Hand-over from the visit to the pipeline and power-line inspection company.

They want a hybrid fixed-wing VTOL drone: it takes off and lands vertically on electric lift rotors and cruises on a wing under petrol power. Helicopter hire costs them too much, and their battery drones come home after forty minutes. Their own workshop will assemble and repair the aircraft, about 50 a year.

What they need:
- Take-off mass of 40 kg, with up to 7 kg of payload.
- Payloads bolt to a 100 x 100 mm pattern of four M4 screws (VESA 100). Cameras need a clear view straight down, at least 60 mm across.
- Four hours in the air at about 90 km/h.
- Four minutes of hover per flight, take-off and landing together, without draining the lift batteries below a fifth.
- Full lift of at least 1.5 times the take-off weight, for gusts.
- Span no more than 4 m. It travels in a van, so no piece may exceed 2.4 x 1.3 x 1.0 m once taken apart. Two people put it together in a field with hand tools.
- Lift batteries are changed in the field without disturbing other equipment.
- It lands on rough grass, sometimes hard. Nothing that turns may touch the ground.
- It stands outside in sun and light rain. Water that gets in must get out.
- Nobody may have to stand beside live lift rotors. Rotors and engine must both stop by radio.
- Petrol is to be kept away from the lift batteries.

Price: the middle of the market. They'll pay for reliability, but not for a showpiece, and they don't want large sums tied up before the first aircraft flies.

# The design

**1. What the brief asks of the structure**

At 40 kg the weight is 392 N, or 98 N per rotor with four. I size for three cases: every rotor at a full 170 N, a 3 g gust in cruise, and a hard landing on four feet. I budget 28 kg dry, 7 kg payload and 5 kg petrol.

**2. Fixed lift rotors and a separate propeller**

Tilting two lift motors forward would save the propeller. But cruise takes about 2 kW, which a generator would then have to supply all flight, and two pivots would carry full thrust. I keep four fixed rotors on two booms. The price is lift gear that is dead weight in cruise.

Ideal hover power is T^1.5/√(2ρA). A 762 mm rotor needs 0.92 kW at 98 N; a 559 mm one needs 1.25 kW, 36% more. With a rotor efficiency of 0.7 and 0.75 for motor and controller, the large rotors draw about 160 A at 44.4 V. Two 16 Ah packs in series give 16 × 0.8/160 h = 4.8 minutes. The small rotors would give 3.5 and fail.

Seen from above, the front discs end about 155 mm ahead of the wing and the rear discs about 10 mm behind it, so the wing stays out of the downwash. Each motor leans 3° outward and 6° toward the wing. Both leans add to its own yaw torque: 98 N × sin 3° × 0.65 m + 98 N × sin 6° × 0.76 m = 11 N m, on top of about 4 N m of reaction.

**3. Wing and engine**

A 3.6 m span gives about 1.22 m². With a lift coefficient of 1.3 it stalls near 72 km/h. A 3.0 m span would stall near 79 km/h, too close to a 90 km/h cruise.

The engine goes in the nose. In the tail, its 2.2 kg would move the balance back by more than a quarter of the chord, and the propeller would claim the tailplane's place. The nose costs ground clearance: the 584 mm propeller clears the ground by 95 mm with the legs unloaded, and by 79 mm standing.

At a lift-to-drag ratio of 8, cruise needs 49 N × 25 m/s/0.6 = 2.0 kW. The 4.5 kW twin has room to climb.

**4. Balance, petrol and batteries**

The 7.1 litre tank sits 23 mm behind the rotors' middle, so burning fuel hardly shifts the balance. Payload lies 270 mm ahead and the lift packs 198 mm behind. A closed plywood bulkhead separates tank and packs, and a deck without openings lies between the tank and the electronics above it.

**5. Formed shells over a frame that carries the load**

Carbon sandwich would be lighter, but each half occupies a mould for hours of hand work. At 50 aircraft a year and a middle price I vacuum-form ASA sheet and let tubes and plywood carry the loads.

- **Wing joiner:** carbon tube, 35 x 31 mm. At 3 g each wing lifts 589 N about 750 mm out: 442,000 N mm/1,619 mm³ = 273 N/mm², roughly half of what such tube bears.
- **Torque tube:** carbon wound at 45°, 42 x 38.2 mm, from the root to the boom. One motor at full thrust with its partner idle twists it with 110 N m, which gives 24 N/mm² of shear.
- **Skins:** 1.1 mm, held by nine ribs and 18 square carbon stringers per wing.
- **Boom tube:** 6061, 35 x 32 mm. 170 N × 610 mm/1,268 mm³ = 82 N/mm², about a third of yield.

**6. Legs that protect the propeller**

Two bows of 6 mm 7075 plate taper from 64 to 22 mm. I estimate 16 mm of sag standing and 75 mm in a hard landing, leaving 20 mm under the propeller when all four feet land together. A 5 mm bow has 58% of the stiffness; the same landing would sag it about 98 mm and the propeller would strike. The inside bend radius at knee and foot is 36 mm, six times the thickness. That is tight for 7075-T6, so trial bends must show that it doesn't crack.

The section through the bolt holes sees about 98 N/mm² standing and 460 in the hard landing, against a yield near 500. That is the legs' limit. A 5 mm drain passes through the middle of each bow, where 59 mm of width is left against 50.8 mm at the bolts: 460 × 50.8/59 = 396 N/mm², so it doesn't lower that limit.

**7. What each drive needs and has**

| Drive | Needed | Available |
|---|---|---|
| Lift rotor, hover | 1.3 kW at about 3,000 rpm: 4.2 N m | 4.5 N m rated |
| Lift rotor, 170 N | about 4.0 kW electric, 7.2 N m | 3.6 kW, 7 N m peak |
| Propeller | 2.0 kW in cruise | 4.5 kW |
| Aileron, 20° at 30 m/s | 550 Pa × 0.062 m² × 0.079 m × 0.24 = 0.65 N m | 2 N m rated |
| Elevators, rudder | under 0.4 N m | 2 N m rated |
| Throttle | return spring, to be measured | 0.5 N m |

Lift motors and propeller drive directly on their own ball bearings. The five surface servos have 35 mm arms and equal horns, so the linkage is 1:1. The surfaces turn on 4 mm carbon rods in polymer bushes.

**8. Wiring, hoses and stopping from a distance**

The lift supply runs through a 400 A solid-state switch and a 400 A fuse on 35 mm² leads to two copper bars. Each wing has a 200 A fuse and 16 mm² leads; 10 mm² leads continue to the controllers. At their peak of 3.6 kW each, the four lift motors draw about 325 A, or 14.4 kW/39.6 V = 364 A once the packs sag to 3.3 V per cell, half of it in each wing. A 300 A switch, or fuses of 250 and 125 A, could open in a long gust, and the aircraft would fall. The larger fuses still blow on a short. Full thrust is for seconds only: at up to 11 A/mm² it warms the leads by less than 1 K a second. The switch closes only with the safety pin out and the autopilot's enable, given by radio. The autopilot can also cut the ignition.

Feed, fill and vent hoses have a 3 mm bore. The tank's stopper faces the payload bay and comes out through the front hatch.

**9. How it is made**

- **Shells, skins, hatches:** vacuum-formed ASA. Each half must leave its tool, so seams lie where the shape is widest and fuselage walls lean 5° at the rim. Two formed rims make a 4 mm trailing edge. Openings are routed with rounded corners.
- **Frames, ribs, decks:** laser-cut birch plywood, slotted so that the frame locates itself, then varnished or painted.
- **Tail cone, tips, control-surface ribs, servo frames, shoes:** nylon powder printing, which needs no tool and allows hollow shapes with powder holes.
- **Hangers and saddles:** milled 6061, cross-pinned to the boom tube so no screw is shut inside a shell.
- **Flat metal:** laser-cut. **Legs:** cut, then bent.
- **Silencers:** sawn tube, turned lids and a cut flange, welded.
- **Tank:** rotationally moulded HDPE.
- **Bought:** engine, motors, controllers, rotors, servos, batteries, avionics, carbon tube, connectors and fasteners.

**10. Assembly and service**

1. Slot the plywood frame together; fit tank, bus and deck.
2. Bond it into the lower shell, lay the harness, close with the upper shell and firewall.
3. Bolt on the legs and bond on the tail.
4. Bond wing tubes and ribs on a jig, close the skins, then fit the control surfaces.
5. Pin the boom fittings, close the shells, lower in the motors.
6. Mount engine and silencers.
7. In the field: slide the wings on their joiners, one M6 screw each; plug in and hang the booms, two M6 screws each; fit lift packs and hatches, then propeller and rotors.

For the lift packs, undo four hatch screws and one strap, pull two plugs, and lift.

**11. Check against the brief**

| Target | Verdict |
|---|---|
| 40 kg with 7 kg payload | Missed with a full tank: I estimate nearer 30 kg dry than the 28 budgeted, so 42 kg |
| Payload pattern; 60 mm view | Met: VESA 100; 70 mm port |
| Four hours at 90 km/h | Missed at 40 kg with full payload: 3 kg of fuel gives 2.5 h. With 5 kg of payload, 5 kg of fuel at 2.0 kW × 0.6 kg/kWh = 1.2 kg/h gives 4.2 h, to be tested. Both misses need 2 kg off the dry mass, plus whatever the stronger bows and other changes add. Question to the buyer: pay for lighter carbon sandwich shells, if weighed sample panels show that they save enough, or carry 5 kg, less that addition, on four-hour flights? |
| Four minutes' hover | To be tested: 4.8 calculated. The motors' heat must be measured too, as 4.2 N m is within a tenth of their rating |
| Lift 1.5 times weight | To be tested on a thrust stand: 170 N per rotor needs more than the motors' peak. At 3.6 kW each I calculate 159 N, which is 1.6 times 40 kg and barely 1.5 times 42 kg |
| Span 4 m | Met: 3.6 m |
| Van pieces | Met: the largest is 2.18 x 1.14 x 0.85 m |
| Field assembly; battery change | Layout allows both; to be tested |
| Repair in their own workshop | Missed for the tank: 240 mm wide, it can't pass the second former's 224 mm window, and the deck and wing sleeves over it are glued in. The frame must give it a way out. Other repairs are to be tried on the first aircraft |
| Hard landing | Missed if the front feet take it alone: the propeller can strike. Both bows must be taller and stronger, sized for that case, at a cost in mass. On four feet 20 mm is left on level ground, to be tested; on rough grass a higher bump or tuft reaches the propeller, so the taller bows must allow for that too |
| Sun and rain | To be tested: white paint, hatch seals and all drains. The boxes round the two leg plates drain through shell and bow, the pockets outside the keels through notches in the gear formers, and the tail through two holes in its belly and one in its cone. Without these, water would stand there |
| Remote stop; nobody beside live rotors | To be tested: provided for rotors and engine; the lift switch stays open until it is enabled by radio |
| Petrol apart from lift packs | Met for liquid, by the bulkhead; missed for vapour, which can pass ahead of the deck and over the bulkhead, or round it through the hollow wing shoulders. The bulkhead must be closed up to the upper shell and rear hatch and out into both shoulders, with its leads sealed |
| Middle price; little money tied up first | Not costed: the price of an aircraft, and of the forming tools and tank mould needed before the first one flies, must be worked out before release |

Formed shells cost mass; that stays open until the buyer answers.

The trade-off I accept:
- Payloads under 4 kg need ballast up to 4 kg, or the balance moves too far aft.

One hazard I don't accept:
- The avionics battery, ignition unit and regulator share the front bay with fuel hoses; that bay relies on sound hoses, as its drains let out liquid but not all vapour. A leak there can catch fire, so hoses and joints must lie in a closed duct, drained and vented overboard.

**12. Petrol near sparks, a propeller near the grass**

The model below doesn't have the fuel duct, the closed-up bulkhead or the taller, stronger bows yet. Nor has it a way out for the tank. These four hold up its release; so do the costing and the buyer's answer on mass, which decides what the shells are made of.

design.py (build123d, millimetres) builds the pieces and their assembly, and ends with product, the parts list, where each made piece names the folder of its shop programs. Its other words: bodies: what moves as one, the first standing still; joins: how the copies of a body hold; joints: a tree, each at 0 in the pose drawn; loops: pins that close a linkage; cables: drawn only; order: each copy with the way it comes from, and how far; show: about six seconds of the product at work; yearly: how many are made in a year; spec: the ratings, loads, sizes and flows of such a product; drives: what moves each axis; tools: tool points with their payload; balances: it walks, flies, swims or balances. Part 1 of 5:

FILE: design.py
"""A 40 kg lift-plus-cruise VTOL aircraft: four electric lift rotors on two booms, and a petrol twin in the nose.

The nose points to -y and the left wing to +x; x = y = 0 is the middle of the four rotors."""

import math
from bisect import bisect
from functools import cache
from types import SimpleNamespace

from build123d import *


LEFT, RIGHT, UPPER, LOWER = 1, -1, 1, -1
BOTH = (1, -1)
BOND, SEALANT = 0.15, 0.1  # glue line; bedding under a fitting
PLAY = 0.2  # of a tab or tube in its cut hole
LEAD_IN, EDGE_BREAK = 0.5, 1
DRAFT = math.tan(math.radians(5))  # of a formed wall at its rim
SKIRT, RIM_DIP = 10, 0.3  # how far a shell's room runs on past its rim and its open ends, and how far its curve does
ROUTED, TOOL_EDGE = 2.6, 0.25  # an inside corner of a skin, seen from above, and inside its trailing edge
THIN_PLY, PLY, THICK_PLY, ROOT_PLY = 3, 4, 6, 9
TAPE, TAPE_THICK = 20, 0.5  # glass tape laps the inside of the seams; a trailing edge is filled 8 deep with epoxy, which is not drawn
CLEAR = {2: 2.4, 2.2: 2.5, 2.9: 3.2, 3: 3.4, 4: 4.5, 5: 5.5, 6: 6.6}  # holes for screws
PILOT = {2.2: 1.7, 2.9: 2.3}  # holes for thread-forming screws

# Fuselage. Heights count from DATUM, the plane of the chine seam and of the wing's root chord.
DATUM = 466
HULL_WALL = 1.5
BELLY = 172
NOSE_Y, HULL_END_Y, CONE_END_Y = -610, 996, 1358
HULL = (  # y, half width, crown, depth, half width of the flat belly
    (-620, 74, 16, 160, 12), (NOSE_Y, 86, 18, 163, 16), (-585, 111, 24, 170, 26), (-545, 134, 34, BELLY, 36), (-470, 155, 53, BELLY, 44),
    (-350, 168, 84, BELLY, 44), (-200, 174, 111, BELLY, 44), (-50, 175, 123, BELLY, 44), (100, 173, 120, BELLY, 44),
    (280, 165, 105, BELLY, 44), (490, 138, 79, BELLY, 44), (560, 121, 72, 160, 34), (640, 101, 63, 125, 22),
    (800, 70, 49, 72, 10), (996, 52, 38, 45, 6), (1150, 45, 35, 38, 5), (1270, 32, 27, 28, 4), (1358, 12, 11, 11, 2))
HULL_FULLNESS = {UPPER: (0.42, 0.58), LOWER: (0.7, 0.62)}  # how far the side runs straight, and the top or bottom
ROOT_X = 193
SHOULDER = (  # x, leading edge, trailing edge, thickness, camber
    (100, -215, 400, 184, 2), (125, -213, 396, 160, 6), (145, -200, 372, 127, 6), (160, -170, 330, 98, 9), (172, -140, 297, 78, 12),
    (183, -124, 283, 67, 14), (ROOT_X, -120, 280, 64, 14))
HATCHES = {"front": ((-468, 37), (-160, 73)), "rear": ((-30, 96), (306, 74))}  # y, z of the side seam's two ends
HATCH_GAP, HATCH_CORNER, HATCH_PROUD = 1.2, 3.2, 0.2  # a shallow draw leaves a hatch so much thicker
HATCH_SEAL, HATCH_LIFT = (16, 1), 0.6  # foam tape, and how far it holds a hatch up when squeezed by a quarter to a third
RIM_THICK, RIM_OUT, RIM_DOWN, RIM_IN, RIM_CORNER = 1.5, 10, 8, 20, 8  # the ledge under a hatch
RIM_UNDER = HULL_WALL + BOND + RIM_THICK
PRESS_NUT, PRESS_NUT_SHANK, PRESS_NUT_HOLE = (8.7, 2), (6.48, 1.5), 6.4
T_NUT, T_NUT_SHANK, T_NUT_HOLE = (19, 1.5), (7.58, 5.5), 7.5  # its prongs are not drawn
HATCH_SCREWS = {"front": ((-78, -173), (0, -175), (78, -173), (-70, -458), (70, -458)), "rear": ((-62, -19), (62, -19), (-62, 297), (62, 297))}
ANTENNA_AT, ANTENNA_HEIGHT, SMA_D, SMA_HOLE = (0, -100), 198, 6.35, 6.5  # SMA bulkhead, 1/4-36 UNS
GNSS_AT, SWITCH_AT, ARMING_AT, ARMING_PIN = (0, 440), (-33, 335), (40, 335), (6, 16)
FUEL_DOTS = ((-148, -477), (-142, -496))  # x, y on the lower shell: vent, filler
DRAINS, DRAIN_D = (-468, -134, 152, 352), 5
TAIL_DRAINS = (448, 850)  # behind the second gear former and behind the last former; each leg plate's box has its own, through the bow
HULL_TAPES = {"front": (-604, -146), "rear": (336, 976)}  # y
PORT_Y, PORT_D = -270, 70  # camera port

# Frame
FORMERS = (  # y of the front face, top, windows (x, z, width, height)
    (-460, 12, ((-88, -50, 44, 70), (88, -50, 44, 70), (0, -16, 70, 24), (0, -60, 62, 22))),
    (-126, 200, ((0, -44, 224, 150), (0, 66, 150, 46))),
    (160, 44, ()),  # a closed bulkhead between the petrol and the lift packs
    (360, 200, ((0, -84, 220, 68), (-126, 12, 24, 40), (126, 12, 24, 40))),
    (840, 200, ((0, -37, 44, 24), (-36, 2, 26, 36), (36, 2, 26, 36))))
SIDE_X, SIDE_Z, DECK_Z, DECK_FROM = 124, (-60, -15), 44, -60
FLOOR_Z, FLOOR_HALF = -134, 85
KEEL_X, KEEL_LAP_Z, GEAR_FORMERS = 44, -154, (-384, 436)  # two keels and two formers box each gear plate in
BEARER_X, BEARER_Z, BEARER_TAB = 52, (-108, -14), (-80, -44)
TAIL_TUBE = (25, 23, 670)  # outside, bore, length
TANK, TANK_Y, TANK_CORNER, TANK_WALL = (240, 268, 128), 23, 30, 3  # 7.1 litres: 5 kg of petrol leaves 5% of air
TANK_NECK_D, TANK_NECK_HIGH, TANK_MOUTH = 44, 10, 25  # in the front wall: the stopper comes out into the payload bay
BARBS, BARB_ENDS = ((0, 7), (-6, -3.5), (6, -3.5)), (-20, 11)  # in the stopper: vent, filler, feed
CLUNK, CLUNK_Y, VENT_VALVE, VENT_VALVE_AT = (12, 22), 102, (26, 12, 12), (-40, 37)
STRAP_WIDE, STRAP_THICK, TANK_STRAPS = 25, 1.2, (-12, 88)
PACK, PACK_X, PACK_POLE = (76, 68, 195), 41, 11
PACK_Y, PACK_TOP = FORMERS[2][0] + PLY + PACK[1] / 2, FLOOR_Z + PACK[2]
PACK_PLUG, PACK_NOSE, PACK_PLUG_Y = (44, 30, 20), (38, 16, 18), 185
LEADS_OVER = 28  # the bulkhead's top beside the deck, where the wings' leads pass
WALL_UNIT, WALL_UNIT_AT, WALL_LUG = (76, 30, 34), (56, 40), (14, 16, 4)  # on the fourth former: the lift switch on the left, the main fuse on the right
WALL_LUGS = [(end * (WALL_UNIT[0] + WALL_LUG[0]) / 2, (WALL_LUG[1] - WALL_UNIT[2]) / 2) for end in BOTH]
WALL_SCREWS = [(side * WALL_UNIT_AT[0] + x, WALL_UNIT_AT[1] + z) for side in BOTH for x, z in WALL_LUGS]
SENSOR, SENSOR_Z, SENSOR_BORE = (30, 24, 22), 51, 12
# With less than 4 kg of payload the rest is bolted on this plate as ballast: that keeps the centre of gravity between 27% and 35% of the mean chord
PAYLOAD_PLATE, DAMPER_PITCH, DAMPER = (170, 200, 2), (136, 170), (15, 12)
BOARD, BOARD_AT, SPACER_HIGH = (128, 70, 1.6), (0, 124), 8
BOARD_SCREWS = [(x, y) for x in (-59, 0, 59) for y in (-30, 30)]
HEADERS = {  # x, y of each header's middle on the power board; no plug fits another's header
    "right wing": (-44, 22), "switch": (-24, 22), "tail": (19, 22), "left wing": (43, 22), "battery": (54, 0),
    "autopilot": (-19, -25), "charger": (12, -24), "throttle": (27, -24), "ignition": (44, -24)}
HEADER_HIGH = 10
BUS_Y, BUS_BLOCK, BUS_BAR, BUS_PITCH, BUS_GAP = 290, (136, 50, 12), (68, 17, 3), 26, 28
BUS_COVER, BUS_WALL, BUS_COVER_FIX, BUS_BAR_FIX = 17, 1.5, 42, 14
WING_FUSE, WING_FUSE_BODY, WING_FUSE_PITCH = (42, 12, 1), (15, 12, 7), 30
MAIN_LUG, WING_LUG, SPRING_WASHER = (17, 2.5, 13, 19, 28), (14, 2, 9.5, 10, 16), (14, 6.4, 1.5)  # a lug: palm wide and thick; barrel across, from the stud, long
AUTOPILOT, AUTOPILOT_AT, PAD_THICK = (44, 94, 22), (-12, 36), 5
RADIO, RADIO_AT = (40, 70, 15), (-62, 10)
SMALL_PACK, SMALL_PACK_Y = (135, 45, 22), -402
IGNITION, IGNITION_Z, REGULATOR, REGULATOR_Z = (70, 24, 50), -60, (60, 18, 44), -110  # behind the first former, under the front hatch

# Legs
LEG_Y, BOW_THICK, BOW_WIDE, FOOT_WIDE = (-420, 400), 6, 64, 22
BOW = ((107, 0), (44, 39), (8, 0), (10, 1730), (8, 0), (36, 39), (15.5, 0))  # from the middle out: (length, 0) or (angle, radius)
BOW_BOLTS, GEAR_PLATE = (64, 44), (2 * KEEL_X - PLAY, 72 - PLAY, 6)
SHOE_WALL, SHOE_DEEP = 2.5, 12

# Wing, tailplane and fin. x runs along the span from the root
SKIN, EDGE = 1.1, 2  # EDGE is half the trailing edge: two formed rims meet there
DIHEDRAL, ROOT_GAP = 0.25, 0.4
MAIN_SPAR = SimpleNamespace(y=0, z=18, d=38, bore=35.1, length=1228, joiner=(35, 31, 1400))
REAR_SPAR = SimpleNamespace(y=135, z=11, d=19, bore=16.1, length=188, joiner=(16, 13, 506))  # it enters only in the last 60 of the wing's way
JOINER_FLOAT, SPAR_STOP = 0.3, 10  # from a joiner's end to its foam stop, which gives 4 more
TAIL_SPAR = SimpleNamespace(y=1118, z=0, d=12, bore=10, length=1110)
FIN_SPAR = SimpleNamespace(y=1100, z=0, d=12, bore=10, length=233)
TAIL_ROOT_X, TAIL_Z, FIN_ROOT_Z, LEAD_Y = 62, -5, 50, 1133  # the tail servos' leads cross the roots at LEAD_Y
BOOM_X, POST, POST_HIGH, POST_Y, POST_Z = 564, 16, 28, (-34, 110), -5
BOLT_WAY = 13  # the plugged hole over each post
# A torque tube over the main spar takes the boom's pitching moment, and stringers keep the skins from buckling: a sandwich needs neither
TORQUE_TUBE = (42, 38.2, BOOM_X + POST / 2 + THICK_PLY)  # outside, bore, length
STRINGER, STRINGER_RUNS = (5, 4), {"Long": (9.5, 1523.5), "Inner": (9.5, 729.5), "Short": (9.5, 529.5), "Outer": (819.5, 1523.5)}  # outside, inside; x
STRINGERS = {  # shares of the chord; two of the lower ones give way to the boom's plug and the servo
    UPPER: {"Long": (0.135, 0.245, 0.355, 0.46, 0.565), "Inner": (0.68, 0.79, 0.9)},
    LOWER: {"Long": (0.135, 0.245, 0.355), "Short": (0.46,), "Inner": (0.565, 0.68, 0.79, 0.9), "Outer": (0.46, 0.565)}}
NOSE_CUT = 11  # a rib ends so far behind the leading edge, and clears the seam's tape
FLAP_GAP = 1.5
PANELS = {
    "wing": SimpleNamespace(
        rows=((0, -120, 280, 64, 14), (1527, -90, 210, 48, 15)),  # as SHOULDER
        hinge=(150, 9), flap_x=736 + FLAP_GAP, flap=((16, 97), (11.5, 60.5)), droop=7, cove=9, servo_z=6, throw=20,  # flap: nose radius and chord at each end
        ribs=((0, ROOT_PLY), (185, THIN_PLY), (367, THIN_PLY), (BOOM_X - POST / 2 - THICK_PLY, THICK_PLY), (BOOM_X + POST / 2, THICK_PLY), (730, THICK_PLY),
              (928, THIN_PLY), (1225, THIN_PLY), (1524, THIN_PLY)),
        tip=((0, -90, 210, 48, 15), (25, -86, 209, 45, 13), (50, -70, 208, 35, 9), (75, -38, 206, 23, 4), (100, 18, 204, 11, 1)), curl=82),
    "tailplane": SimpleNamespace(
        rows=((0, 1014, 1332, 44, -6), (60, 1026, 1328, 42, -5), (100, 1046, 1326, 37, -3), (150, 1061, 1322, 32, 0), (220, 1067, 1318, 29, 0), (493, 1088, 1300, 22, 0)),
        hinge=(1250, 0), flap_x=FLAP_GAP, flap=((10, 82), (7, 50)), droop=0, cove=7, servo_z=0, throw=25,
        ribs=((0, THIN_PLY), (250, THIN_PLY), (490, THIN_PLY)),
        tip=((0, 1088, 1300, 22, 0), (5, 1090, 1300, 21, 0), (10, 1098, 1298, 17, 0), (14, 1116, 1295, 9, 0)), curl=None),
    "fin": SimpleNamespace(
        rows=((0, 1022, 1350, 68, 0), (325, 1148, 1315, 21, 0)),
        hinge=(1250, 0), flap_x=FLAP_GAP, flap=((21.5, 100), (8.5, 65)), droop=0, cove=12, servo_z=-2, throw=25,
        ribs=((0, THIN_PLY), (160, THIN_PLY), (322, THIN_PLY)),
        tip=((0, 1148, 1315, 21, 0), (5, 1151, 1314, 20, 0), (9, 1158, 1313, 17, 0), (12, 1174, 1311, 11, 0)), curl=None)}
BOOM_RIBS, HINGE_RIB, PITOT_RIB = (3, 4), 5, 6
WING_WINDOWS = ((74, 16, 84, 24), (66, 17, 76, 26), *[(84, 12, 19, 19)] * 2, (68, 15, 78, 24), (68, 15, 78, 22), (68, 15, 78, 20), (88, 13, 50, 20))  # from the second rib on
TAIL_FILLET = ((0, 1004, 1340, 52, -4), (40, 1009, 1335, 46, -5), (TAIL_ROOT_X - BOND, 1014, 1332, 44, -6))
FIN_FILLET = ((0, 1001, 1352, 88, 0), (14, 1002, 1352, 86, 0), (32, 1012, 1351, 78, 0), (42, 1019, 1350, 70, 0), (FIN_ROOT_Z - BOND, 1022, 1350, 68, 0))
CONE_WALL, SPIGOT, TIP_WALL, END_WALL = 1.4, 14, 1.2, 3
TIP_RAKE = 0.0008  # each mm forward, the wing tip reaches further by this share
PEG_D, PEG_LONG, PEG_PITCH, TIP_SEAT = 8, 8, 60, 4  # one screw between two pegs holds a tip
LOCK_X, LOCK_Y, LOCK_Z, TONGUE, TONGUE_HEAD = -14.5, 50, 4, (24, 12, 10), (6, 22)
TONGUE_Z = LOCK_Z - PLAY - TONGUE[2] / 2
PLUG, PLUG_NOSE, PLUG_FLOAT, PLUG_FRAME = (44, 12, 14), (38, 8, 7), 1, (50, 18)
ROOT_PLUG_AT, BOOM_PLUG_AT = (92, 16), (BOOM_X - POST / 2 - THICK_PLY - PLUG[1] / 2, 50, -15)
PITOT_D, PITOT_OUT, PITOT_IN, PITOT_BLOCK, PITOT_STATIC = 6, 110, 42, (16, 26, 12), 48  # the static holes lie so far behind the tip
TIP_UNIT, TIP_UNIT_AT = (8, 18, 14), (-48, 10)  # in the last rib, behind the tip: airspeed sensor on the left, compass on the right

# Control surfaces and their drives
HINGE_D, HINGE_OUT = 4, 5
BUSH_D, BUSH_PRESS, BUSH_LONG, BUSH_FLANGE = 5.5, 0.06, 4, (9.5, 0.75)  # flanged polymer bush 4 x 5.5 x 4
BUSH_SEAT = 6  # its seat is so deep, and reamed to H7
HORN_RIB, END_RIB, RIB_SPIGOT = 22, 4, 8
FORK_X, FORK, FORK_FOOT, FORK_SLOT, MIDDLE_RIB = 390, (4, 10), (12, 3, 20), ((-9.5, 4.5), (-30, -6.5)), (6, 12)  # the aileron's middle bearing
ARM, ARM_THICK, ARM_END, LINK = 35, 3, 4.5, 70
BALL_D, BALL_WIDE = 5.5, 6
SERVO, SERVO_BOSS, SERVO_NOSE, SERVO_LUG = (37, 40, 20), 4, 10, (14, 8, 2)  # the shaft lies SERVO_NOSE from the case's rear end
BAY_X, BAY_Y, BAY_LEDGE, BAY_FLANGE = (-5, 47), (-40, 20), 5, 5  # the opening, from the arm's inner face and the shaft
COVER_THICK, COVER_GAP, COVER_CORNER = 1, 0.3, 4

# Booms. Heights count from the tube's level middle; both halves are alike.
BOOM_WALL, BOOM_CORNER, BOOM_DROP, CANT, TILT = 1.2, 5.2, 40.5, 3, 6
BOOM = (  # y, keel, chine, crown, half width, roundness of the chine
    (0, -26, 8, 42, 33, 0.55), (150, -26, 8, 42, 33, 0.55), (250, -22, 14, 45, 32, 0.55), (350, -12, 25, 53, 31, 0.55),
    (450, 0, 42, 66, 33, 0.5), (520, 8, 56, 76, 41, 0.38), (580, 15, 66, 83, 53, 0.24), (650, 25, 73, 88, 60, 0.16),
    (695, 39, 75, 89, 52, 0.18), (725, 55, 76, 86, 35, 0.26), (738, 65, 76, 83, 19, 0.4), (745, 73, 76, 79, 7, 0.55))
BOOM_TUBE, BOOM_LEVEL, BOOM_BEND = (35, 32), 168, 300
ROTOR_Y = 650
TUBE_SHORT, CRADLES, CLAMPS = 52, (132, 302), (62, 104)  # from the motor's axis; cradles from the bend
CRADLE_BOND = (BOND, 0.05)  # the least glue line to the shells, which flare at the second cradle
CLAMP_HALF, CLAMP_THICK, CLAMP_SCREW_X, CLAMP_CHEEK, SADDLE_HIGH = 22.5, 12, 19, 8, 20
HANGER_TOP, CLAMP_FILLET, SADDLE_TAPPED = BOOM_DROP + POST_Z, 2.6, 10.5
HANGER_NECK = POST - 3 * PLAY  # it slides in between the wing's two boom ribs
BOOM_DRAIN = Plane((0, 0, BOOM[0][1]), z_dir=(0, 0, -1))  # rain that enters at the motors and round the wing leaves at the keel's lowest point
CROSS_PIN, CROSS_PIN_PRESS = (5, 3, 45), 0.08  # outside, bore, length: it sets the station and the roll of each hanger and saddle
BOOM_TAPES = {"keel": (0, (-620, 620)), "front": (1, (-530, -122)), "rear": (1, (268, 530))}  # rim, y
MOTOR_PLATE_THICK, MOTOR_PLATE_D, MOTOR_BOLTS, SUNK_D = 5, 58, 40, 9
WELL_HALF, WELL_TAIL, WELL_Z = 49.5, 114, (7, 3.5)  # the opening in the pod's top, from the motor's foot
POD_GAP, POD_POST, POD_SEAT = 0.6, 8, 11  # the cover behind the motor
INLET = ((632, 35), (692, 43))  # y, z of the air inlet's upper corners
MOTOR_D, MOTOR_FOOT_D, MOTOR_FOOT, BELL_HIGH, MOTOR_HIGH = 94, 52, 9, 30, 43
ESC, ESC_FIX, ESC_LUG = (36, 76, 15), (44, 24), 4
ROTOR_HUB, ROTOR_BOLTS, ROTOR_PLATE = (38, 11), 23, (34, 3)
ROTOR_BLADE = ((10, 30, 9, 0, 0), (30, 34, 8, 5, 0), (50, 46, 7, 14, -1), (75, 64, 7, 21, -6), (110, 71, 7, 20, -7), (180, 64, 5.5, 14, -3),
               (260, 49, 4, 10, 1), (330, 33, 2.6, 8, 4), (368, 20, 1.8, 7, 6), (381, 7, 1, 7, 7))  # radius, chord, thickness, angle, rise
ROTORS = {  # side, end, hand (1 anticlockwise from above), blade angle
    "front left": (LEFT, -1, -1, 40), "front right": (RIGHT, -1, 1, -40), "rear left": (LEFT, 1, 1, -33), "rear right": (RIGHT, 1, -1, 43)}

# Engine. Heights count from the crankshaft
ENGINE_Z, ENGINE_Y, STAGGER = 387, -690, 6
MOUNT_PITCH, ISOLATOR, MOUNT_THICK = (72, 88), (25, 18), 6
CASE_HALF, CASE_LONG = 32, 34
FINS, FIN_PITCH, FIN_FROM, FIN_THICK, FIN_SIZES = 11, 6.5, 46, 2, (58, 64, 70, 74, 76, 76, 76, 76, 76, 75, 72)
HEAD_X, PLUG_CAP_X, PORT_X, PORT_Z, PORT_BORE, PORT_BOLTS = 134, 165, 71.5, 38, 17, 38
INTAKE_X, SPACER_Z, CARB_TOP, FILTER_Z, FILTER_D = 9, (55, 67), 132, (160, 184), 78
THROTTLE_Z, THROTTLE_LINK, THROTTLE_ARM, THROTTLE_X, THROTTLE_THROW = 118, 40, 17, -15, 37.5
CAN_D, CAN_WALL, CAN_Y, CAN_Z, CAN_LID = 50, 1.5, (-43, 58), 80, (2, 2)
NECK_D, OUTLET_D, OUTLET_Y, OUTLET_TOP, PIPE_WALL, SLEEVE_D, SLEEVE_WALL = 20, 25, 41, 197, 1.5, 12, 1.5
FLANGE, GASKET_THICK, DUST_CAP, WEDGE_WASHER = (28, 54, 4), 0.5, (29, 33), (10.8, 5.4, 1.8)
GENERATOR_D, GENERATOR_Y, GENERATOR_LONG, GENERATOR_SLOTS = 104, -72, 24, 10  # from the cylinders' middle
HUB_Y, PROP_THICK, PROP_HUB_D, PROP_ANGLE, PROP_BOLTS, PILOT_D, WASHER = -93, 24, 52, 6, 30, 10, (51, 5)
WASHER_BORE = PILOT_D + 0.1
PROP_BLADE = ((14, 42, 21, 0, 0), (34, 42, 18, 16, 0), (60, 46, 12, 27, 0), (100, 49, 9, 22, 0), (150, 49, 7, 15, 0), (200, 43, 5.5, 11.5, 0),
              (250, 32, 4, 9, 0), (282, 21, 2.6, 8, 0), (292, 13, 1.8, 8, 0))  # as ROTOR_BLADE


# ---------------------------------------------------------------- Plain features

X, Y, Z = Vector(1, 0, 0), Vector(0, 1, 0), Vector(0, 0, 1)
STANDING = (Align.CENTER, Align.CENTER, Align.MIN)
FAR = 2000


def slab(xs, ys, zs, mode=Mode.ADD):
    """A block between two values on each axis."""
    with Locations(tuple((a + b) / 2 for a, b in (xs, ys, zs))):
        Box(*(abs(b - a) for a, b in (xs, ys, zs)), mode=mode)


def rod(starts, way, d, length, mode=Mode.ADD):
    """A round bar from each start."""
    with Locations(*[Plane(start, z_dir=way) for start in (starts if isinstance(starts, list) else [starts])]):
        Cylinder(d / 2, length, align=STANDING, mode=mode)


def bore(starts, way, d, length):
    rod(starts, way, d, length, Mode.SUBTRACT)


def pierce(spots, d, reach=8):
    """A hole square through a shell at each spot."""
    with Locations(*spots):
        Cylinder(d / 2, reach, mode=Mode.SUBTRACT)


def window(x, y, wide, high, corner=0.0, mode=Mode.SUBTRACT):
    with Locations((x, y)):
        RectangleRounded(wide, high, corner, mode=mode) if corner else Rectangle(wide, high, mode=mode)


def strip(xs, ys, mode=Mode.ADD, corner=0.0):
    window(sum(xs) / 2, sum(ys) / 2, abs(xs[1] - xs[0]), abs(ys[1] - ys[0]), corner, mode)


def holes(points, d):
    with Locations(*points):
        Circle(d / 2, mode=Mode.SUBTRACT)


def corners(pitch, x=0.0, y=0.0):
    return [(x + i * pitch[0] / 2, y + j * pitch[1] / 2) for j in BOTH for i in BOTH]


def circle_of(count, d, first=0.0):
    return [(d / 2 * math.cos(math.radians(first + k * 360 / count)), d / 2 * math.sin(math.radians(first + k * 360 / count))) for k in range(count)]


def at_height(points, z):
    return [(x, y, z) for x, y in points]


def grown(span, by):
    return span[0] - by, span[1] + by


def steps(start, end, count, power=1.0):
    return [start + (end - start) * (k / count) ** power for k in range(count + 1)]


def solve(rises, low, high):
    """Where a rising function passes zero."""
    for _ in range(40):
        middle = (low + high) / 2
        low, high = (low, middle) if rises(middle) > 0 else (middle, high)
    return low


def track(moves, aside=0.0):
    """Straights and arcs that leave the origin along x and turn toward -y; each as two or three points."""
    here, heading, paths = Vector(0, 0), 0.0, []
    for size, radius in moves:
        if radius:
            centre = here - Y.rotate(Axis.Z, -heading) * radius
            paths.append([centre + Y.rotate(Axis.Z, -heading - size * k / 2) * (radius + aside) for k in range(3)])
            heading += size
            here = centre + Y.rotate(Axis.Z, -heading) * radius
        else:
            ahead, beside = X.rotate(Axis.Z, -heading) * size, Y.rotate(Axis.Z, -heading) * aside
            paths.append([here + beside, here + ahead + beside])
            here += ahead
    return paths


def closed(paths):
    """A closed wire through runs of points: two make a line, three an arc, more a spline. Lines bridge the gaps."""
    edges = []
    for path, following in zip(paths, paths[1:] + paths[:1]):
        if len(path) > 3:
            edges.append(Edge.make_spline(path, parameters=list(range(len(path)))))
        elif len(path) > 1:
            edges.append(Edge.make_three_point_arc(*path) if len(path) == 3 else Edge.make_line(*path))
        if (path[-1] - following[0]).length > 1e-5:
            edges.append(Edge.make_line(path[-1], following[0]))
    return Wire(edges)


def flat(paths):
    face = Face(closed([[Vector(*point) for point in path] for path in paths]))
    return face if face.normal_at().Z > 0 else -face


# ---------------------------------------------------------------- Lofted surfaces
# A half surface is point(s, t) = (a, b): s runs along it, t from one rim to the other, and b stands off the parting.


@cache
def slopes_of(rows):
    rates = [[(v - u) / (b[0] - a[0]) for u, v in zip(a, b)] for a, b in zip(rows, rows[1:])]
    return [rates[0], *([2 * p * q / (p + q) if p * q > 0 else 0 for p, q in zip(a, b)] for a, b in zip(rates, rates[1:])), rates[-1]]


@cache
def blend(rows, s):
    """The row at s, on curves that pass through the given rows and never overshoot them."""
    slopes, k = slopes_of(rows), bisect([row[0] for row in rows], s) - 1
    if not 0 <= k < len(rows) - 1:
        k = max(k, 0)
        return [value + slope * (s - rows[k][0]) for value, slope in zip(rows[k], slopes[k])]
    h = rows[k + 1][0] - rows[k][0]
    t = (s - rows[k][0]) / h
    return [(1 + 2 * t) * (1 - t) ** 2 * a + t * (1 - t) ** 2 * h * p + t * t * (3 - 2 * t) * b + t * t * (t - 1) * h * q
            for a, b, p, q in zip(rows[k], rows[k + 1], slopes[k], slopes[k + 1])]


def bezier(poles, t):
    weights = ((1 - t) ** 3, 3 * t * (1 - t) ** 2, 3 * t * t * (1 - t), t**3)
    return tuple(sum(w * pole[i] for w, pole in zip(weights, poles)) for i in (0, 1))


def naca(u):
    """Half the thickness and the camber of a four-digit aerofoil, each as a share of its greatest."""
    thick = 5 * (0.2969 * math.sqrt(u) - 0.126 * u - 0.3516 * u**2 + 0.2843 * u**3 - 0.1036 * u**4)
    return thick, 1 - ((u - 0.4) / (0.4 if u < 0.4 else 0.6)) ** 2


@cache
def foil(rows, face, side=LEFT):
    def point(s, t):
        _, nose, tail, thickness, camber = blend(rows, s)
        u = 1 - math.cos(math.pi * t / 2)
        thick, arch = naca(u)
        return nose + u * (tail - nose), thick * thickness + face * arch * camber + EDGE * u

    return SimpleNamespace(point=point, place=lambda s, a, b: Vector(side * s, a, face * b), spans=((0, 1, 22),))


@cache
def hull(face):
    straight, square = HULL_FULLNESS[face]
    curved = 0.5 if face == UPPER else 0.4

    def point(s, t):
        _, half, crown, depth, belly = blend(HULL, s)
        high, belly = (crown, 0) if face == UPPER else (depth, belly)
        if curved < t < 1 - curved:
            return belly * (t - 0.5) / (0.5 - curved), high
        poles = ((half, 0), (half - DRAFT * straight * high, straight * high), (belly + square * (half - belly), high), (belly, high))
        a, b = bezier(poles, min(t, 1 - t) / curved)
        return math.copysign(a, t - 0.5), b

    spans = ((0, 0.5, 12), (0.5, 1, 12)) if face == UPPER else ((0, 0.4, 12), (0.4, 0.6, 1), (0.6, 1, 12))
    return SimpleNamespace(point=point, place=lambda s, a, b: Vector(a, s, face * b), spans=spans)


@cache
def boom(side):
    def point(s, t):
        _, keel, chine, crown, half, full = blend(BOOM, abs(s))
        rim, flat_run = (keel, 0.2 + 0.65 * full) if t < 0.5 else (crown, 0.58)
        poles = ((rim, 0), (rim + math.copysign(DRAFT * flat_run * half, chine - rim) * min(1, abs(chine - rim) / half * 2.5), flat_run * half),
                 (chine + (full if t < 0.5 else 0.3 + 0.45 * full) * (rim - chine), half), (chine, half))
        return bezier(poles, 2 * min(t, 1 - t))

    return SimpleNamespace(point=point, place=lambda s, a, b: Vector(side * b, s, a), spans=((0, 0.5, 9), (0.5, 1, 9)))


def normal(surface, s, t):
    """Outward, as (s, a, b)."""
    (a0, b0), (a1, b1) = surface.point(s, max(t - 1e-4, 0)), surface.point(s, min(t + 1e-4, 1))
    (c0, d0), (c1, d1) = surface.point(s - 0.05, t), surface.point(s + 0.05, t)
    way = ((c1 - c0) * (b1 - b0) - (d1 - d0) * (a1 - a0), -0.1 * (b1 - b0), 0.1 * (a1 - a0))
    return [part / math.hypot(*way) for part in way]


def inset(surface, s, t, depth):
    """The point of section s that lies so deep under the surface."""
    source, way = s, (0, 0, 0)
    for _ in range(3 if depth else 0):
        way = normal(surface, source, t)
        source = s + depth * way[0]
    a, b = surface.point(source, t)
    return a - depth * way[1], b - depth * way[2]


def edge_lean(surface, s):
    """How far the rim of a swept trailing edge leans out, along the chord."""
    return 0.65 * SKIN * math.hypot(1, surface.point(s + 0.5, 1)[0] - surface.point(s - 0.5, 1)[0])


def section(surface, s, depth):
    """Runs of (a, b) from rim to rim. An inner section stops short of a blunt trailing edge."""
    runs = [[inset(surface, s, t, depth) for t in steps(*span)] for span in surface.spans]
    if surface.point(s, 1)[1] > 1:
        runs[-1][-1] = (surface.point(s, 1)[0] - edge_lean(surface, s) * depth / SKIN, runs[-1][-1][1])
    return runs


def half_wire(surface, s, depth=0.0):
    """A section closed on the parting; an inner one runs on past it as a drafted skirt."""
    runs = section(surface, s, depth)
    (a0, _), (a1, b1) = runs[0][0], runs[-1][-1]
    if depth:
        runs[0][0], runs[-1][-1] = (a0, -RIM_DIP), (a1, -RIM_DIP)
        if b1 > 0.1:
            runs[-1][-1] = (a1 - TOOL_EDGE, b1)
            runs.append([(a1 - TOOL_EDGE * (1 - math.sin(turn)), b1 - TOOL_EDGE * (1 - math.cos(turn))) for turn in steps(0, math.pi / 2, 2)])
        runs += [[(a1 + DRAFT * SKIRT, -SKIRT)], [(a0 - DRAFT * SKIRT, -SKIRT)]]
    elif b1 > 1:
        runs.append([(a1 + edge_lean(surface, s), 0)])
    return closed([[surface.place(s, *point) for point in run] for run in runs])


def half_body(surface, stations, depth=0.0):
    return Solid.make_loft([half_wire(surface, s, depth) for s in stations], ruled=len(stations) == 2)


def round_about(upper, lower, stations, depth):
    """Runs of (a, b) right round two halves, b signed; of several stations, the innermost."""
    halves = []
    for surface, sign in ((upper, 1), (lower, -1)):
        choices = [section(surface, s, depth) for s in stations]
        middle = (choices[0][0][0][0] + choices[0][-1][-1][0]) / 2
        nearest = lambda points: (middle + min((a - middle for a, _ in points), key=abs), sign * min(b for _, b in points))
        halves.append([[nearest(points) for points in zip(*runs)] for runs in zip(*choices)])
    top, bottom = halves
    top[0][0] = bottom[0][0] = (max(top[0][0][0], bottom[0][0][0]), 0)
    if upper.point(stations[0], 1)[1] < 1:
        top[-1][-1] = bottom[-1][-1] = (min(top[-1][-1][0], bottom[-1][-1][0]), 0)
    return top + [run[::-1] for run in bottom[::-1]]


def whole_body(upper, lower, stations, depth=0.0, place=None):
    wires = [closed([[(place or upper.place)(s, *point) for point in run] for run in round_about(upper, lower, [s], depth)]) for s in stations]
    return Solid.make_loft(wires, ruled=len(stations) == 2)


def seam_tape(halves, rim, stations, wall):
    """Lies inside the seam of two half surfaces, at their rim t = 0 or 1, and laps each by half its width."""
    wires = []
    for s in stations:
        faces = []
        for depth in (wall + BOND, wall + BOND + TAPE_THICK):
            middle, laps = halves[0].place(s, inset(halves[0], s, rim, depth)[0], 0), []
            for half in halves:
                reach = solve(lambda t: math.dist(half.point(s, rim), half.point(s, abs(rim - t))) - TAPE / 2, 0, 0.4)
                laps.append([middle, *(half.place(s, *inset(half, s, abs(rim - t), depth)) for t in steps(0, reach, 4)[1:])])
            faces.append(laps)
        (a, b), (c, d) = faces
        wires.append(closed([a[::-1], b, d[::-1], c]))
    with BuildPart() as tape:
        add(Solid.make_loft(wires, ruled=len(stations) == 2))
    return tape.part


def spot(surface, s, a):
    """The plane that touches the surface at s and a, facing out."""
    t = solve(lambda t: surface.point(s, t)[0] - a, 0, 1)
    return Plane(surface.place(s, *surface.point(s, t)), z_dir=surface.place(*normal(surface, s, t)))


def height(surface, s, a, depth=0.0):
    return inset(surface, s, solve(lambda t: inset(surface, s, t, depth)[0] - a, 0, 1), depth)[1]


def blade(rows, hand):
    """One blade along +x, for a rotor that pulls toward +z when it turns that way."""
    wires = []
    for radius in steps(rows[0][0], rows[-1][0], 18):
        _, chord, thickness, angle, rise = blend(rows, radius)
        runs = []
        for face in BOTH:
            shares = [1 - math.cos(math.pi * t / 2) for t in steps(0, 1, 7)]
            points = [Vector(0, (0.42 - u) * chord, face * (naca(u)[0] * thickness + 0.3 * u) + 0.02 * chord * naca(u)[1]).rotate(Axis.X, angle) for u in shares]
            runs.append([Vector(radius, hand * p.Y, p.Z + rise) for p in points[::face]])
        wires.append(closed(runs))
    return Solid.make_loft(wires)


# ---------------------------------------------------------------- Fuselage

HULL_STATIONS = steps(NOSE_Y - SKIRT, HULL_END_Y + SKIRT, 46, 1.15)


@cache
def hull_body(face, depth):
    return half_body(hull(face), HULL_STATIONS, depth)


@cache
def hull_with_shoulders(face, depth):
    """Half the fuselage, run on a little past its ends."""
    with BuildPart() as part:
        add(hull_body(face, depth))
        for side in BOTH:
            add(half_body(foil(SHOULDER, face, side), steps(SHOULDER[0][0] + depth, ROOT_X + SKIRT / 2 + depth, 14), depth))
    return part.part


def hull_spot(face, x, y):
    return spot(hull(face), y, x)


def hatch_plane(which):
    """The plane of a hatch's side seams, from its front end."""
    (y0, z0), (y1, z1) = HATCHES[which]
    return Plane((0, y0, z0), x_dir=X, z_dir=(0, z0 - z1, y1 - y0))


def hatch_half_width(which, y):
    (y0, z0), (y1, z1) = HATCHES[which]
    upper, z = hull(UPPER), z0 + (z1 - z0) * (y - y0) / (y1 - y0)
    return upper.point(y, solve(lambda t: z - upper.point(y, t)[1], 0.5, 1))[0]


def hatch_opening(which):
    """Seen from above."""
    (y0, z0), (y1, z1) = HATCHES[which]
    sides = [(hatch_half_width(which, y) + HATCH_GAP, y) for y in steps(y0 - HATCH_GAP, y1 + HATCH_GAP, 10)]
    ends = []
    for (y, z), (half, edge) in (((y0, z0), sides[0]), ((y1, z1), sides[-1])):
        bowed = lambda share: edge - (z1 - z0) / (y1 - y0) * (height(hull(UPPER), y, share * hatch_half_width(which, y)) - z) * (abs(share) < 1)
        ends.append([(share * half, bowed(share)) for share in steps(-1, 1, 10)])
    with BuildSketch() as outline:
        add(flat([ends[0], sides, ends[1][::-1], [(-x, y) for x, y in sides[::-1]]]))
        fillet(outline.vertices(), HATCH_CORNER)
    return outline.sketch.face()


def lock_place(side):
    return wing_place(side) * Pos(side * LOCK_X, LOCK_Y, LOCK_Z)


def lock_way(side):
    return spot(foil(SHOULDER, UPPER, side), lock_place(LEFT).position.X, LOCK_Y)


def shell_holes(face):
    """Each drilled hole of a fuselage shell: its plane and size."""
    if face == LOWER:
        legs = [(Plane((x, y, -BELLY), z_dir=-Z), CLEAR[6]) for leg in LEG_Y for x, y in corners(BOW_BOLTS, 0, leg)]
        drains = [Plane((0, y, -BELLY), z_dir=-Z) for y in (*DRAINS, *LEG_Y)] + [hull_spot(LOWER, 0, y) for y in TAIL_DRAINS]
        return legs + [(hull_spot(LOWER, *at), 6.2) for at in FUEL_DOTS] + [(plane, DRAIN_D) for plane in drains]
    locks = [(lock_way(side), BOLT_WAY) for side in BOTH]
    return locks + [(hull_spot(UPPER, *at), d) for at, d in ((ANTENNA_AT, SMA_HOLE), (GNSS_AT, 6.2), (SWITCH_AT, 6.2), (ARMING_AT, 16.2))]


@cache
def make_fuselage_shell(face):
    with BuildPart() as shell:
        add(hull_with_shoulders(face, 0))
        slab((-ROOT_X, ROOT_X), (NOSE_Y + BOND, HULL_END_Y), (face * BOND / 2, face * FAR), Mode.INTERSECT)
        add(hull_with_shoulders(face, HULL_WALL), mode=Mode.SUBTRACT)
        if face == UPPER:
            extrude([hatch_opening(which) for which in HATCHES], amount=BELLY, both=True, mode=Mode.SUBTRACT)
        else:
            bore((0, PORT_Y, -BELLY - 5), Z, PORT_D, 10)
        for d in {d for _, d in shell_holes(face)}:
            pierce([plane for plane, size in shell_holes(face) if size == d], d, 12)
    return shell.part


@cache
def make_hull_tape(which, side):
    with BuildPart() as tape:
        add(seam_tape([hull(face) for face in BOTH], int(side == LEFT), HULL_STATIONS, HULL_WALL))
        slab((-FAR, FAR), HULL_TAPES[which], (-FAR, FAR), Mode.INTERSECT)
    return tape.part


def hatch_screws(which):
    return [hull_spot(UPPER, *at) for at in HATCH_SCREWS[which]]


def hatch_seat(which):
    return hatch_plane(which).offset(HATCH_LIFT)


@cache
def make_hatch(which):
    """Lies on the plane of its side seams."""
    plane = hatch_plane(which)
    with BuildPart() as hatch:
        add(plane.to_local_coords(hull_body(UPPER, 0)))
        slab((-ROOT_X, ROOT_X), (0, math.dist(*HATCHES[which])), (0, BELLY), Mode.INTERSECT)
        add(plane.to_local_coords(hull_body(UPPER, HULL_WALL)), mode=Mode.SUBTRACT)
        pierce([hatch_seat(which).location.inverse() * screw.location for screw in hatch_screws(which)], CLEAR[4])
    return hatch.part


def rim_plane(which):
    return hatch_plane(which).offset(-RIM_DOWN)


def rim_opening(which):
    """In the plane of the side seams."""
    (y0, _), (y1, _) = HATCHES[which]
    long = math.dist(*HATCHES[which])
    side = [(hatch_half_width(which, y0 + (y1 - y0) * along / long) - RIM_IN, along) for along in steps(RIM_IN, long - RIM_IN, 10)]
    opening = flat([side, [(-x, y) for x, y in side[::-1]]])
    return opening.fillet_2d(RIM_CORNER, opening.vertices())


@cache
def make_hatch_rim(which):
    """Bonded under the opening's edge: the hatch lies on it and is screwed to its press nuts."""
    plane = rim_plane(which)
    with BuildPart() as rim:
        add(plane.to_local_coords(hull_body(UPPER, HULL_WALL + BOND)))
        slab((-ROOT_X, ROOT_X), grown((0, math.dist(*HATCHES[which])), RIM_OUT), (0, BELLY), Mode.INTERSECT)
        add(plane.to_local_coords(hull_body(UPPER, RIM_UNDER)), mode=Mode.SUBTRACT)
        extrude(rim_opening(which), amount=BELLY, mode=Mode.SUBTRACT)
        pierce([plane.location.inverse() * screw.location for screw in hatch_screws(which)], PRESS_NUT_HOLE, 12)
    return rim.part


@cache
def make_hatch_seal(which):
    """Sticks on the ledge; drawn at its free thickness."""
    plane, opening = rim_plane(which), rim_opening(which)
    with BuildPart() as seal:
        add(plane.to_local_coords(hull_body(UPPER, HULL_WALL + BOND - HATCH_SEAL[1])))
        with BuildSketch():
            add(opening)
            offset(amount=HATCH_SEAL[0])
            add(opening, mode=Mode.SUBTRACT)
        extrude(amount=BELLY, mode=Mode.INTERSECT)
        add(plane.to_local_coords(hull_body(UPPER, HULL_WALL + BOND)), mode=Mode.SUBTRACT)
        pierce([plane.location.inverse() * screw.location for screw in hatch_screws(which)], CLEAR[4], 12)
    return seal.part


def cone_seats():
    """Where the elevators' and the rudder's inner bushes enter the tail cone, and their way."""
    root_x, root_z, y = TAIL_FILLET[-1][0], FIN_FILLET[-1][0], PANELS["fin"].hinge[0]
    return [(Vector(side * root_x, y, TAIL_Z), -X * side) for side in BOTH] + [(Vector(0, y, root_z), -Z)]


@cache
def make_tail_cone():
    """Ends the fuselage, and carries the roots, spars and inner hinge bushes of tailplane and fin."""
    upper, lower = hull(UPPER), hull(LOWER)
    front, wall_y = HULL_END_Y + BOND, HULL_END_Y + END_WALL
    roots = [(TAIL_FILLET, lambda s, a, b, side=side: Vector(side * s, a, b + TAIL_Z)) for side in BOTH] + [(FIN_FILLET, lambda s, a, b: Vector(b, a, s))]
    with BuildPart() as cone:
        add(whole_body(upper, lower, steps(front, CONE_END_Y, 12)))
        for rows, place in roots:
            add(whole_body(foil(rows, UPPER), foil(rows, LOWER), steps(8, rows[-1][0], 5), 0, place))
        extrude(Plane.XZ.offset(-HULL_END_Y - 1) * hull_outline([HULL_END_Y]), amount=SPIGOT + 1, dir=-Y)
        extrude(Plane.XZ.offset(-HULL_END_Y) * hull_outline([HULL_END_Y], HULL_WALL + 2), amount=SPIGOT, dir=-Y, mode=Mode.SUBTRACT)
        add(whole_body(upper, lower, steps(wall_y, CONE_END_Y - END_WALL, 12), CONE_WALL), mode=Mode.SUBTRACT)
        for rows, place in roots:
            add(whole_body(foil(rows, UPPER), foil(rows, LOWER), steps(5, rows[-1][0] - 2, 5), CONE_WALL, place), mode=Mode.SUBTRACT)
        socket = FORMERS[3][0] + TAIL_TUBE[2]
        rod((0, HULL_END_Y, 0), Y, TAIL_TUBE[0] + 5, socket - HULL_END_Y + 2)
        bore((0, HULL_END_Y - 1, 0), Y, TAIL_TUBE[0] + PLAY, socket - HULL_END_Y + 1)
        bore((0, HULL_END_Y, 0), Y, TAIL_TUBE[1] - 2, 60)
        bore([(x, HULL_END_Y - 1, 0) for x in (-31, 31)], Y, 20, 6)  # powder comes out here
        bore((0, wall_y + 4, -50), Z, DRAIN_D, 10)  # and water here
        root_x, root_z = TAIL_FILLET[-1][0], FIN_FILLET[-1][0]
        rod((1 - root_x, TAIL_SPAR.y, TAIL_Z), X, TAIL_SPAR.d + 4, 2 * root_x - 2)
        bore((-root_x, TAIL_SPAR.y, TAIL_Z), X, TAIL_SPAR.d + PLAY, 2 * root_x)
        spar_foot = FIN_ROOT_Z + PANELS["fin"].ribs[1][0] + THIN_PLY - FIN_SPAR.length
        rod((0, FIN_SPAR.y, spar_foot - 2), Z, FIN_SPAR.d + 4, root_z - spar_foot + 1)
        bore((0, FIN_SPAR.y, spar_foot), Z, FIN_SPAR.d + PLAY, FAR)
        for at, way in cone_seats():
            rod(at + way, way, 11, 7)
            bore(at, way, BUSH_D, BUSH_SEAT)
            bore((at.X, LEAD_Y, at.Z), way, 9, 3)
    return cone.part


# ---------------------------------------------------------------- Frame


def hull_outline(stations, depth=HULL_WALL + BOND):
    return flat(round_about(hull(UPPER), hull(LOWER), stations, depth))


def mount_points():
    return corners(MOUNT_PITCH, 0, ENGINE_Z - DATUM)


FIREWALL_WAYS = (((0, -14), 22), ((0, -128), 14))  # hose and signals; generator
PLUG_LEAD, LEAD_SLOT, LEAD_SLOT_AT = 5.5, (32, 19), (38, ENGINE_Z - DATUM)  # a plug cap passes through it, on its lead


def bearer_slot(side):
    strip([side * x for x in grown((BEARER_X, BEARER_X + THICK_PLY), PLAY / 2)], grown(BEARER_TAB, PLAY / 2), Mode.SUBTRACT)


@cache
def make_firewall():
    with BuildPart() as wall:
        with BuildSketch():
            add(hull_outline([NOSE_Y], 0))
            holes(mount_points(), T_NUT_HOLE)
            for at, d in FIREWALL_WAYS:
                holes([at], d)
            for side in BOTH:
                bearer_slot(side)
                with Locations((side * LEAD_SLOT_AT[0], LEAD_SLOT_AT[1])):
                    SlotOverall(*LEAD_SLOT, rotation=90, mode=Mode.SUBTRACT)
        extrude(amount=THICK_PLY)
    return wall.part


def keel_slots():
    for side in BOTH:
        strip([side * x for x in grown((KEEL_X, KEEL_X + PLY), PLAY / 2)], (-FAR, KEEL_LAP_Z), Mode.SUBTRACT)


@cache
def make_gear_former(k):
    with BuildPart() as former:
        with BuildSketch():
            add(hull_outline([GEAR_FORMERS[k], GEAR_FORMERS[k] + PLY]))
            strip((-FAR, FAR), (FLOOR_Z - PLY, FAR), Mode.SUBTRACT)
            holes([(side * (KEEL_X + PLY + 2), HULL_WALL - BELLY) for side in BOTH], 2 * DRAIN_D)  # limber holes outside the keels
            keel_slots()
        extrude(amount=PLY)
    return former.part


@cache
def make_keel():
    """Stands between belly and floor, half-lapped into the formers: carries payload, tank and batteries to the legs."""
    with BuildPart() as keel:
        with BuildSketch():
            strip((FORMERS[0][0], GEAR_FORMERS[1] + PLY), (HULL_WALL + BOND - BELLY, FLOOR_Z - PLY))
            for y in (*(former[0] for former in FORMERS[:4]), *GEAR_FORMERS):
                strip(grown((y, y + PLY), PLAY / 2), (KEEL_LAP_Z - PLAY, 0), Mode.SUBTRACT)
            for y in (*TANK_STRAPS, PACK_PLUG_Y):
                window(y, FLOOR_Z - PLY, STRAP_WIDE + 2, 4)
            holes([(y - DRAIN_D, HULL_WALL - BELLY) for y in DRAINS[1:]], 2 * DRAIN_D)  # limber holes
        extrude(amount=PLY)
    return keel.part


def tape_notches(y):
    with BuildSketch() as notches:
        Rectangle(FAR, TAPE + 4)
        add(hull_outline([y, y + PLY], HULL_WALL + BOND + TAPE_THICK + BOND), mode=Mode.SUBTRACT)
    return notches.sketch


@cache
def make_former(k):
    y, top, windows = FORMERS[k]
    with BuildPart() as former:
        with BuildSketch():
            add(hull_outline([y, y + PLY]))
            strip((-FAR, FAR), (top, FAR), Mode.SUBTRACT)
            for x, z, wide, high in windows:
                window(x, z, wide, high, 10)
            if k < 4:
                strip(grown((-FLOOR_HALF, FLOOR_HALF), PLAY / 2), (FLOOR_Z - PLY, FLOOR_Z + PLAY), Mode.SUBTRACT)
                keel_slots()
            if k == 3:
                holes(WALL_SCREWS, PRESS_NUT_HOLE)
            if any(start < y < end for start, end in HULL_TAPES.values()):
                add(tape_notches(y), mode=Mode.SUBTRACT)
            for side in BOTH:
                if k < 4:
                    strip(grown((side * (SIDE_X + PLY / 2),) * 2, (PLY + PLAY) / 2), (SIDE_Z[0], SIDE_Z[1] + PLAY), Mode.SUBTRACT)
                if k == 0:
                    bearer_slot(side)
                if k == 2:
                    strip((side * (SIDE_X + PLY), side * FAR), (LEADS_OVER, FAR), Mode.SUBTRACT)
            if k > 2:
                holes([(0, 0)], TAIL_TUBE[0] + PLAY)
        extrude(amount=PLY)
    return former.part


@cache
def make_bearer():
    front, back = NOSE_Y, FORMERS[0][0]
    with BuildPart() as bearer:
        with BuildSketch():
            strip((front, back), BEARER_Z)
            strip((front - THICK_PLY, back + PLY), BEARER_TAB)
            window((front + back) / 2, sum(BEARER_Z) / 2, back - front - 44, 58, 14)
        extrude(amount=THICK_PLY)
    return bearer.part


@cache
def make_side_frame():
    """Runs through four formers; its hump carries the wing sleeves and the deck."""
    y = [former[0] for former in FORMERS]
    with BuildPart() as frame:
        with BuildSketch():
            strip((y[0], y[3] + PLY), SIDE_Z)
            strip((y[1] + PLY, y[2]), (SIDE_Z[0], DECK_Z))
            for spar in (MAIN_SPAR, REAR_SPAR):
                holes([(spar.y, spar.z)], spar.d + PLAY)
            for middle, long in ((-70, 70), (74, 76)):
                window(middle, -6, long, 72, 14)
            for middle in (-380, -290, -200, 260):
                window(middle, sum(SIDE_Z) / 2, 70, 20, 9)
        extrude(amount=PLY)
    return frame.part


@cache
def make_floor():
    with BuildPart() as floor:
        with BuildSketch():
            strip((-FLOOR_HALF, FLOOR_HALF), (FORMERS[0][0], GEAR_FORMERS[1] + PLY))
            holes([(0, PORT_Y)], 2 * KEEL_X - 2)
            holes(corners(DAMPER_PITCH, 0, PORT_Y), CLEAR[4])
            window(0, TANK_Y, 76, 190, 20)
            for y in LEG_Y:
                window(0, y, 76, 44, 15)
            for side in BOTH:
                window(side * FLOOR_HALF, PACK_PLUG_Y, 2 * (FLOOR_HALF - PACK_X) - PACK[0], STRAP_WIDE + 2)
        extrude(amount=PLY)
    return floor.part


@cache
def make_deck():
    """Closed: it parts the electrics from the tank below."""
    with BuildPart() as deck:
        with BuildSketch():
            strip((-SIDE_X - PLY, SIDE_X + PLY), (DECK_FROM, FORMERS[2][0] + PLY), corner=6)
            holes([(BOARD_AT[0] + x, BOARD_AT[1] + y) for x, y in BOARD_SCREWS], CLEAR[3])
        extrude(amount=PLY)
    return deck.part


@cache
def make_shelf():
    """Lies on the side frames behind the bulkhead: the lift packs stand in its two slots, and it carries the bus."""
    with BuildPart() as shelf:
        with BuildSketch():
            strip((-SIDE_X - PLY, SIDE_X + PLY), (FORMERS[2][0] + PLY, FORMERS[3][0]))
            for side in BOTH:
                window(side * PACK_X, PACK_Y, PACK[0] + 1, PACK[1] + 1)
                window(side * (PACK_X + PACK[0] / 2), PACK_PLUG_Y, 6, STRAP_WIDE + 2)
        extrude(amount=PLY)
    return shelf.part


@cache
def make_shoulder_rib():
    with BuildPart() as rib:
        with BuildSketch():
            add(flat(round_about(foil(SHOULDER, UPPER), foil(SHOULDER, LOWER), [ROOT_X], HULL_WALL + BOND)))
            strip((SHOULDER[-1][2] - 30, FAR), (-FAR, FAR), Mode.SUBTRACT)
            for spar in (MAIN_SPAR, REAR_SPAR):
                holes([(spar.y, spar.z)], spar.d + PLAY)
            window(LOCK_Y, TONGUE_Z, TONGUE[1] + 2, TONGUE[2] + 2)
            window(*ROOT_PLUG_AT, PLUG_FRAME[0] + PLAY, PLUG_FRAME[1] + PLAY)
            window(-62, 11, 52, 30, 12)
        extrude(amount=THICK_PLY)
    return rib.part

def tank_body(wall):
    with BuildPart() as body:
        Box(*(size - 2 * wall for size in TANK))
        fillet(body.edges(), TANK_CORNER - wall)
        rod((0, 0, 0), -Y, TANK_NECK_D - 2 * wall, TANK[1] / 2 + TANK_NECK_HIGH - wall)
        neck = [edge for edge in body.edges().filter_by(GeomType.CIRCLE) if abs(edge.radius - TANK_NECK_D / 2 + wall) < 0.01]
        top, foot = sorted(neck, key=lambda edge: edge.center().Y)
        fillet(top, 6 - wall)
        fillet(foot, 3 + wall)
    return body.part


@cache
def make_tank():
    with BuildPart() as tank:
        add(tank_body(0))
        add(tank_body(TANK_WALL), mode=Mode.SUBTRACT)
        bore((0, 0, 0), -Y, TANK_MOUTH, TANK[1])
    return tank.part


@cache
def make_payload_plate():
    with BuildPart() as plate:
        with BuildSketch():
            RectangleRounded(*PAYLOAD_PLATE[:2], 12)
            holes([(0, 0)], PORT_D + 30)
            holes(corners(DAMPER_PITCH), CLEAR[4])
            holes(corners((100, 100)), CLEAR[4])  # VESA 100, for the payload
            for end in BOTH:
                window(0, end * 76, 96, 24, 11)
        extrude(amount=PAYLOAD_PLATE[2])
    return plate.part


@cache
def make_port_window():
    with BuildPart() as pane:
        Cylinder(PORT_D / 2 + 7, 2, align=STANDING)
    return pane.part


@cache
def make_autopilot_pad():
    with BuildPart() as pad:
        with BuildSketch():
            RectangleRounded(*AUTOPILOT[:2], 4)
            window(0, 0, 16, 60, 6)
        extrude(amount=PAD_THICK)
    return pad.part


@cache
def make_power_board():
    with BuildPart() as board:
        with BuildSketch():
            Rectangle(*BOARD[:2])
            holes(BOARD_SCREWS, 3.2)
        extrude(amount=BOARD[2])
    return board.part


# Each stud of the bus is a screw, a spring washer and a lock nut that clamp metal on metal; the nylon only keeps the nut from turning.
PLUS, MINUS = -BUS_GAP / 2, BUS_GAP / 2  # y of the two bars
BAR_STUDS = [(k * BUS_PITCH, y) for y in (PLUS, MINUS) for k in (-1, 0, 1)]
FUSE_STUDS = [(side * (BUS_PITCH + WING_FUSE_PITCH), PLUS) for side in BOTH]
BAR_SCREWS = [(side * BUS_BAR_FIX, y) for y in (PLUS, MINUS) for side in BOTH]
BUS_COVER_SCREWS = [(side * BUS_COVER_FIX, 0) for side in BOTH]


def stud_nuts():
    """Where each nut bears, from the block's top."""
    return at_height(BAR_STUDS, 0) + at_height(FUSE_STUDS, BUS_BAR[2])


@cache
def make_bus_bar():
    with BuildPart() as bar:
        with BuildSketch():
            RectangleRounded(*BUS_BAR[:2], 3)
            holes([(x, 0) for x, _ in BAR_STUDS[:3]], CLEAR[6])
            holes([(x, 0) for x, _ in BAR_SCREWS[:2]], CLEAR[2.9])
        extrude(amount=BUS_BAR[2])
    return bar.part


@cache
def make_bus_block():
    """Insulates the two bars and the wings' fuses, with a wall between plus and minus. Its top lies at z = 0."""
    under = BUS_COVER - BUS_WALL
    with BuildPart() as block:
        with BuildSketch():
            RectangleRounded(*BUS_BLOCK[:2], 4)
            for side in BOTH:
                window(side * (BUS_PITCH + WING_FUSE_PITCH - 5), MINUS, 24, 14, 3)
        extrude(amount=-BUS_BLOCK[2])
        slab(grown((-BUS_BLOCK[0] / 2, BUS_BLOCK[0] / 2), -2 * BUS_WALL), (-BUS_WALL, BUS_WALL), (0, under))
        rod(at_height(BUS_COVER_SCREWS, 0), Z, 7, under)
        with Locations(*at_height(FUSE_STUDS, 0)):
            Box(BUS_BAR[1], BUS_BAR[1], BUS_BAR[2], align=STANDING)
        for at in stud_nuts():
            extrude(Pos(at) * hexagon(NUTS[6][0] + 1.5 * PLAY), amount=-LOCK_NUTS[6] - PLAY, mode=Mode.SUBTRACT)
        bore(stud_nuts(), -Z, 7, FAR)
        bore(at_height(BAR_SCREWS, 0) + at_height(BUS_COVER_SCREWS, under), -Z, PILOT[2.9], 10)
    return block.part


@cache
def make_bus_cover():
    """Covers all bare metal of the bus; heat-shrink sleeves cover the lugs that leave it."""
    with BuildPart() as cover:
        for wall, mode in ((0, Mode.ADD), (BUS_WALL, Mode.SUBTRACT)):
            with BuildSketch():
                RectangleRounded(BUS_BLOCK[0] - 2 * wall, BUS_BLOCK[1] - 2 * wall, 4 - wall)
            extrude(amount=BUS_COVER - wall, mode=mode)
        slab(grown((0, 0), MAIN_LUG[0] / 2 + 1), (-FAR, FAR), (0, BUS_BAR[2] + MAIN_LUG[1] + 1), Mode.SUBTRACT)
        for y in (PLUS, MINUS):
            slab((-FAR, FAR), grown((y, y), WING_LUG[0] / 2 + 0.5), (0, BUS_COVER - 2 * BUS_WALL), Mode.SUBTRACT)
        bore(at_height(BUS_COVER_SCREWS, 0), Z, CLEAR[2.9], BUS_COVER)
    return cover.part


# ---------------------------------------------------------------- Legs

BOW_Z = DATUM - BELLY - BOND - BOW_THICK / 2  # bedded on the belly
FOOT = track(BOW)[-1][-1]


def bow_half_width(drop):
    """The bow narrows evenly from its knee down to the shoe."""
    share = (drop - 20) / (-FOOT.Y - 20 - 20)
    return (BOW_WIDE + (FOOT_WIDE - BOW_WIDE) * min(max(share, 0), 1)) / 2


@cache
def make_leg_bow():
    outer, inner = track(BOW, BOW_THICK / 2), track(BOW, -BOW_THICK / 2)
    side = outer[1:] + [path[::-1] for path in inner[:0:-1]]
    drops = (-BOW_THICK, 20, -FOOT.Y - 20, -FOOT.Y + 1)
    with BuildPart() as bow:
        with BuildSketch(Plane.XZ):
            add(flat([[(p.X, p.Y) for p in path] for path in side] + [[(-p.X, p.Y) for p in path[::-1]] for path in side[::-1]]))
        extrude(amount=BOW_WIDE, both=True)
        with BuildSketch(Plane.YZ):
            Polygon(*[(way * bow_half_width(drop), -drop) for way in (-1, 1) for drop in drops[::-way]], align=None)
        extrude(amount=FAR, both=True, mode=Mode.INTERSECT)
        bore(at_height(corners(BOW_BOLTS), -BOW_THICK), Z, CLEAR[6], 2 * BOW_THICK)
        bore((0, 0, -BOW_THICK), Z, DRAIN_D, 2 * BOW_THICK)  # drains the box round the gear plate
    return bow.part
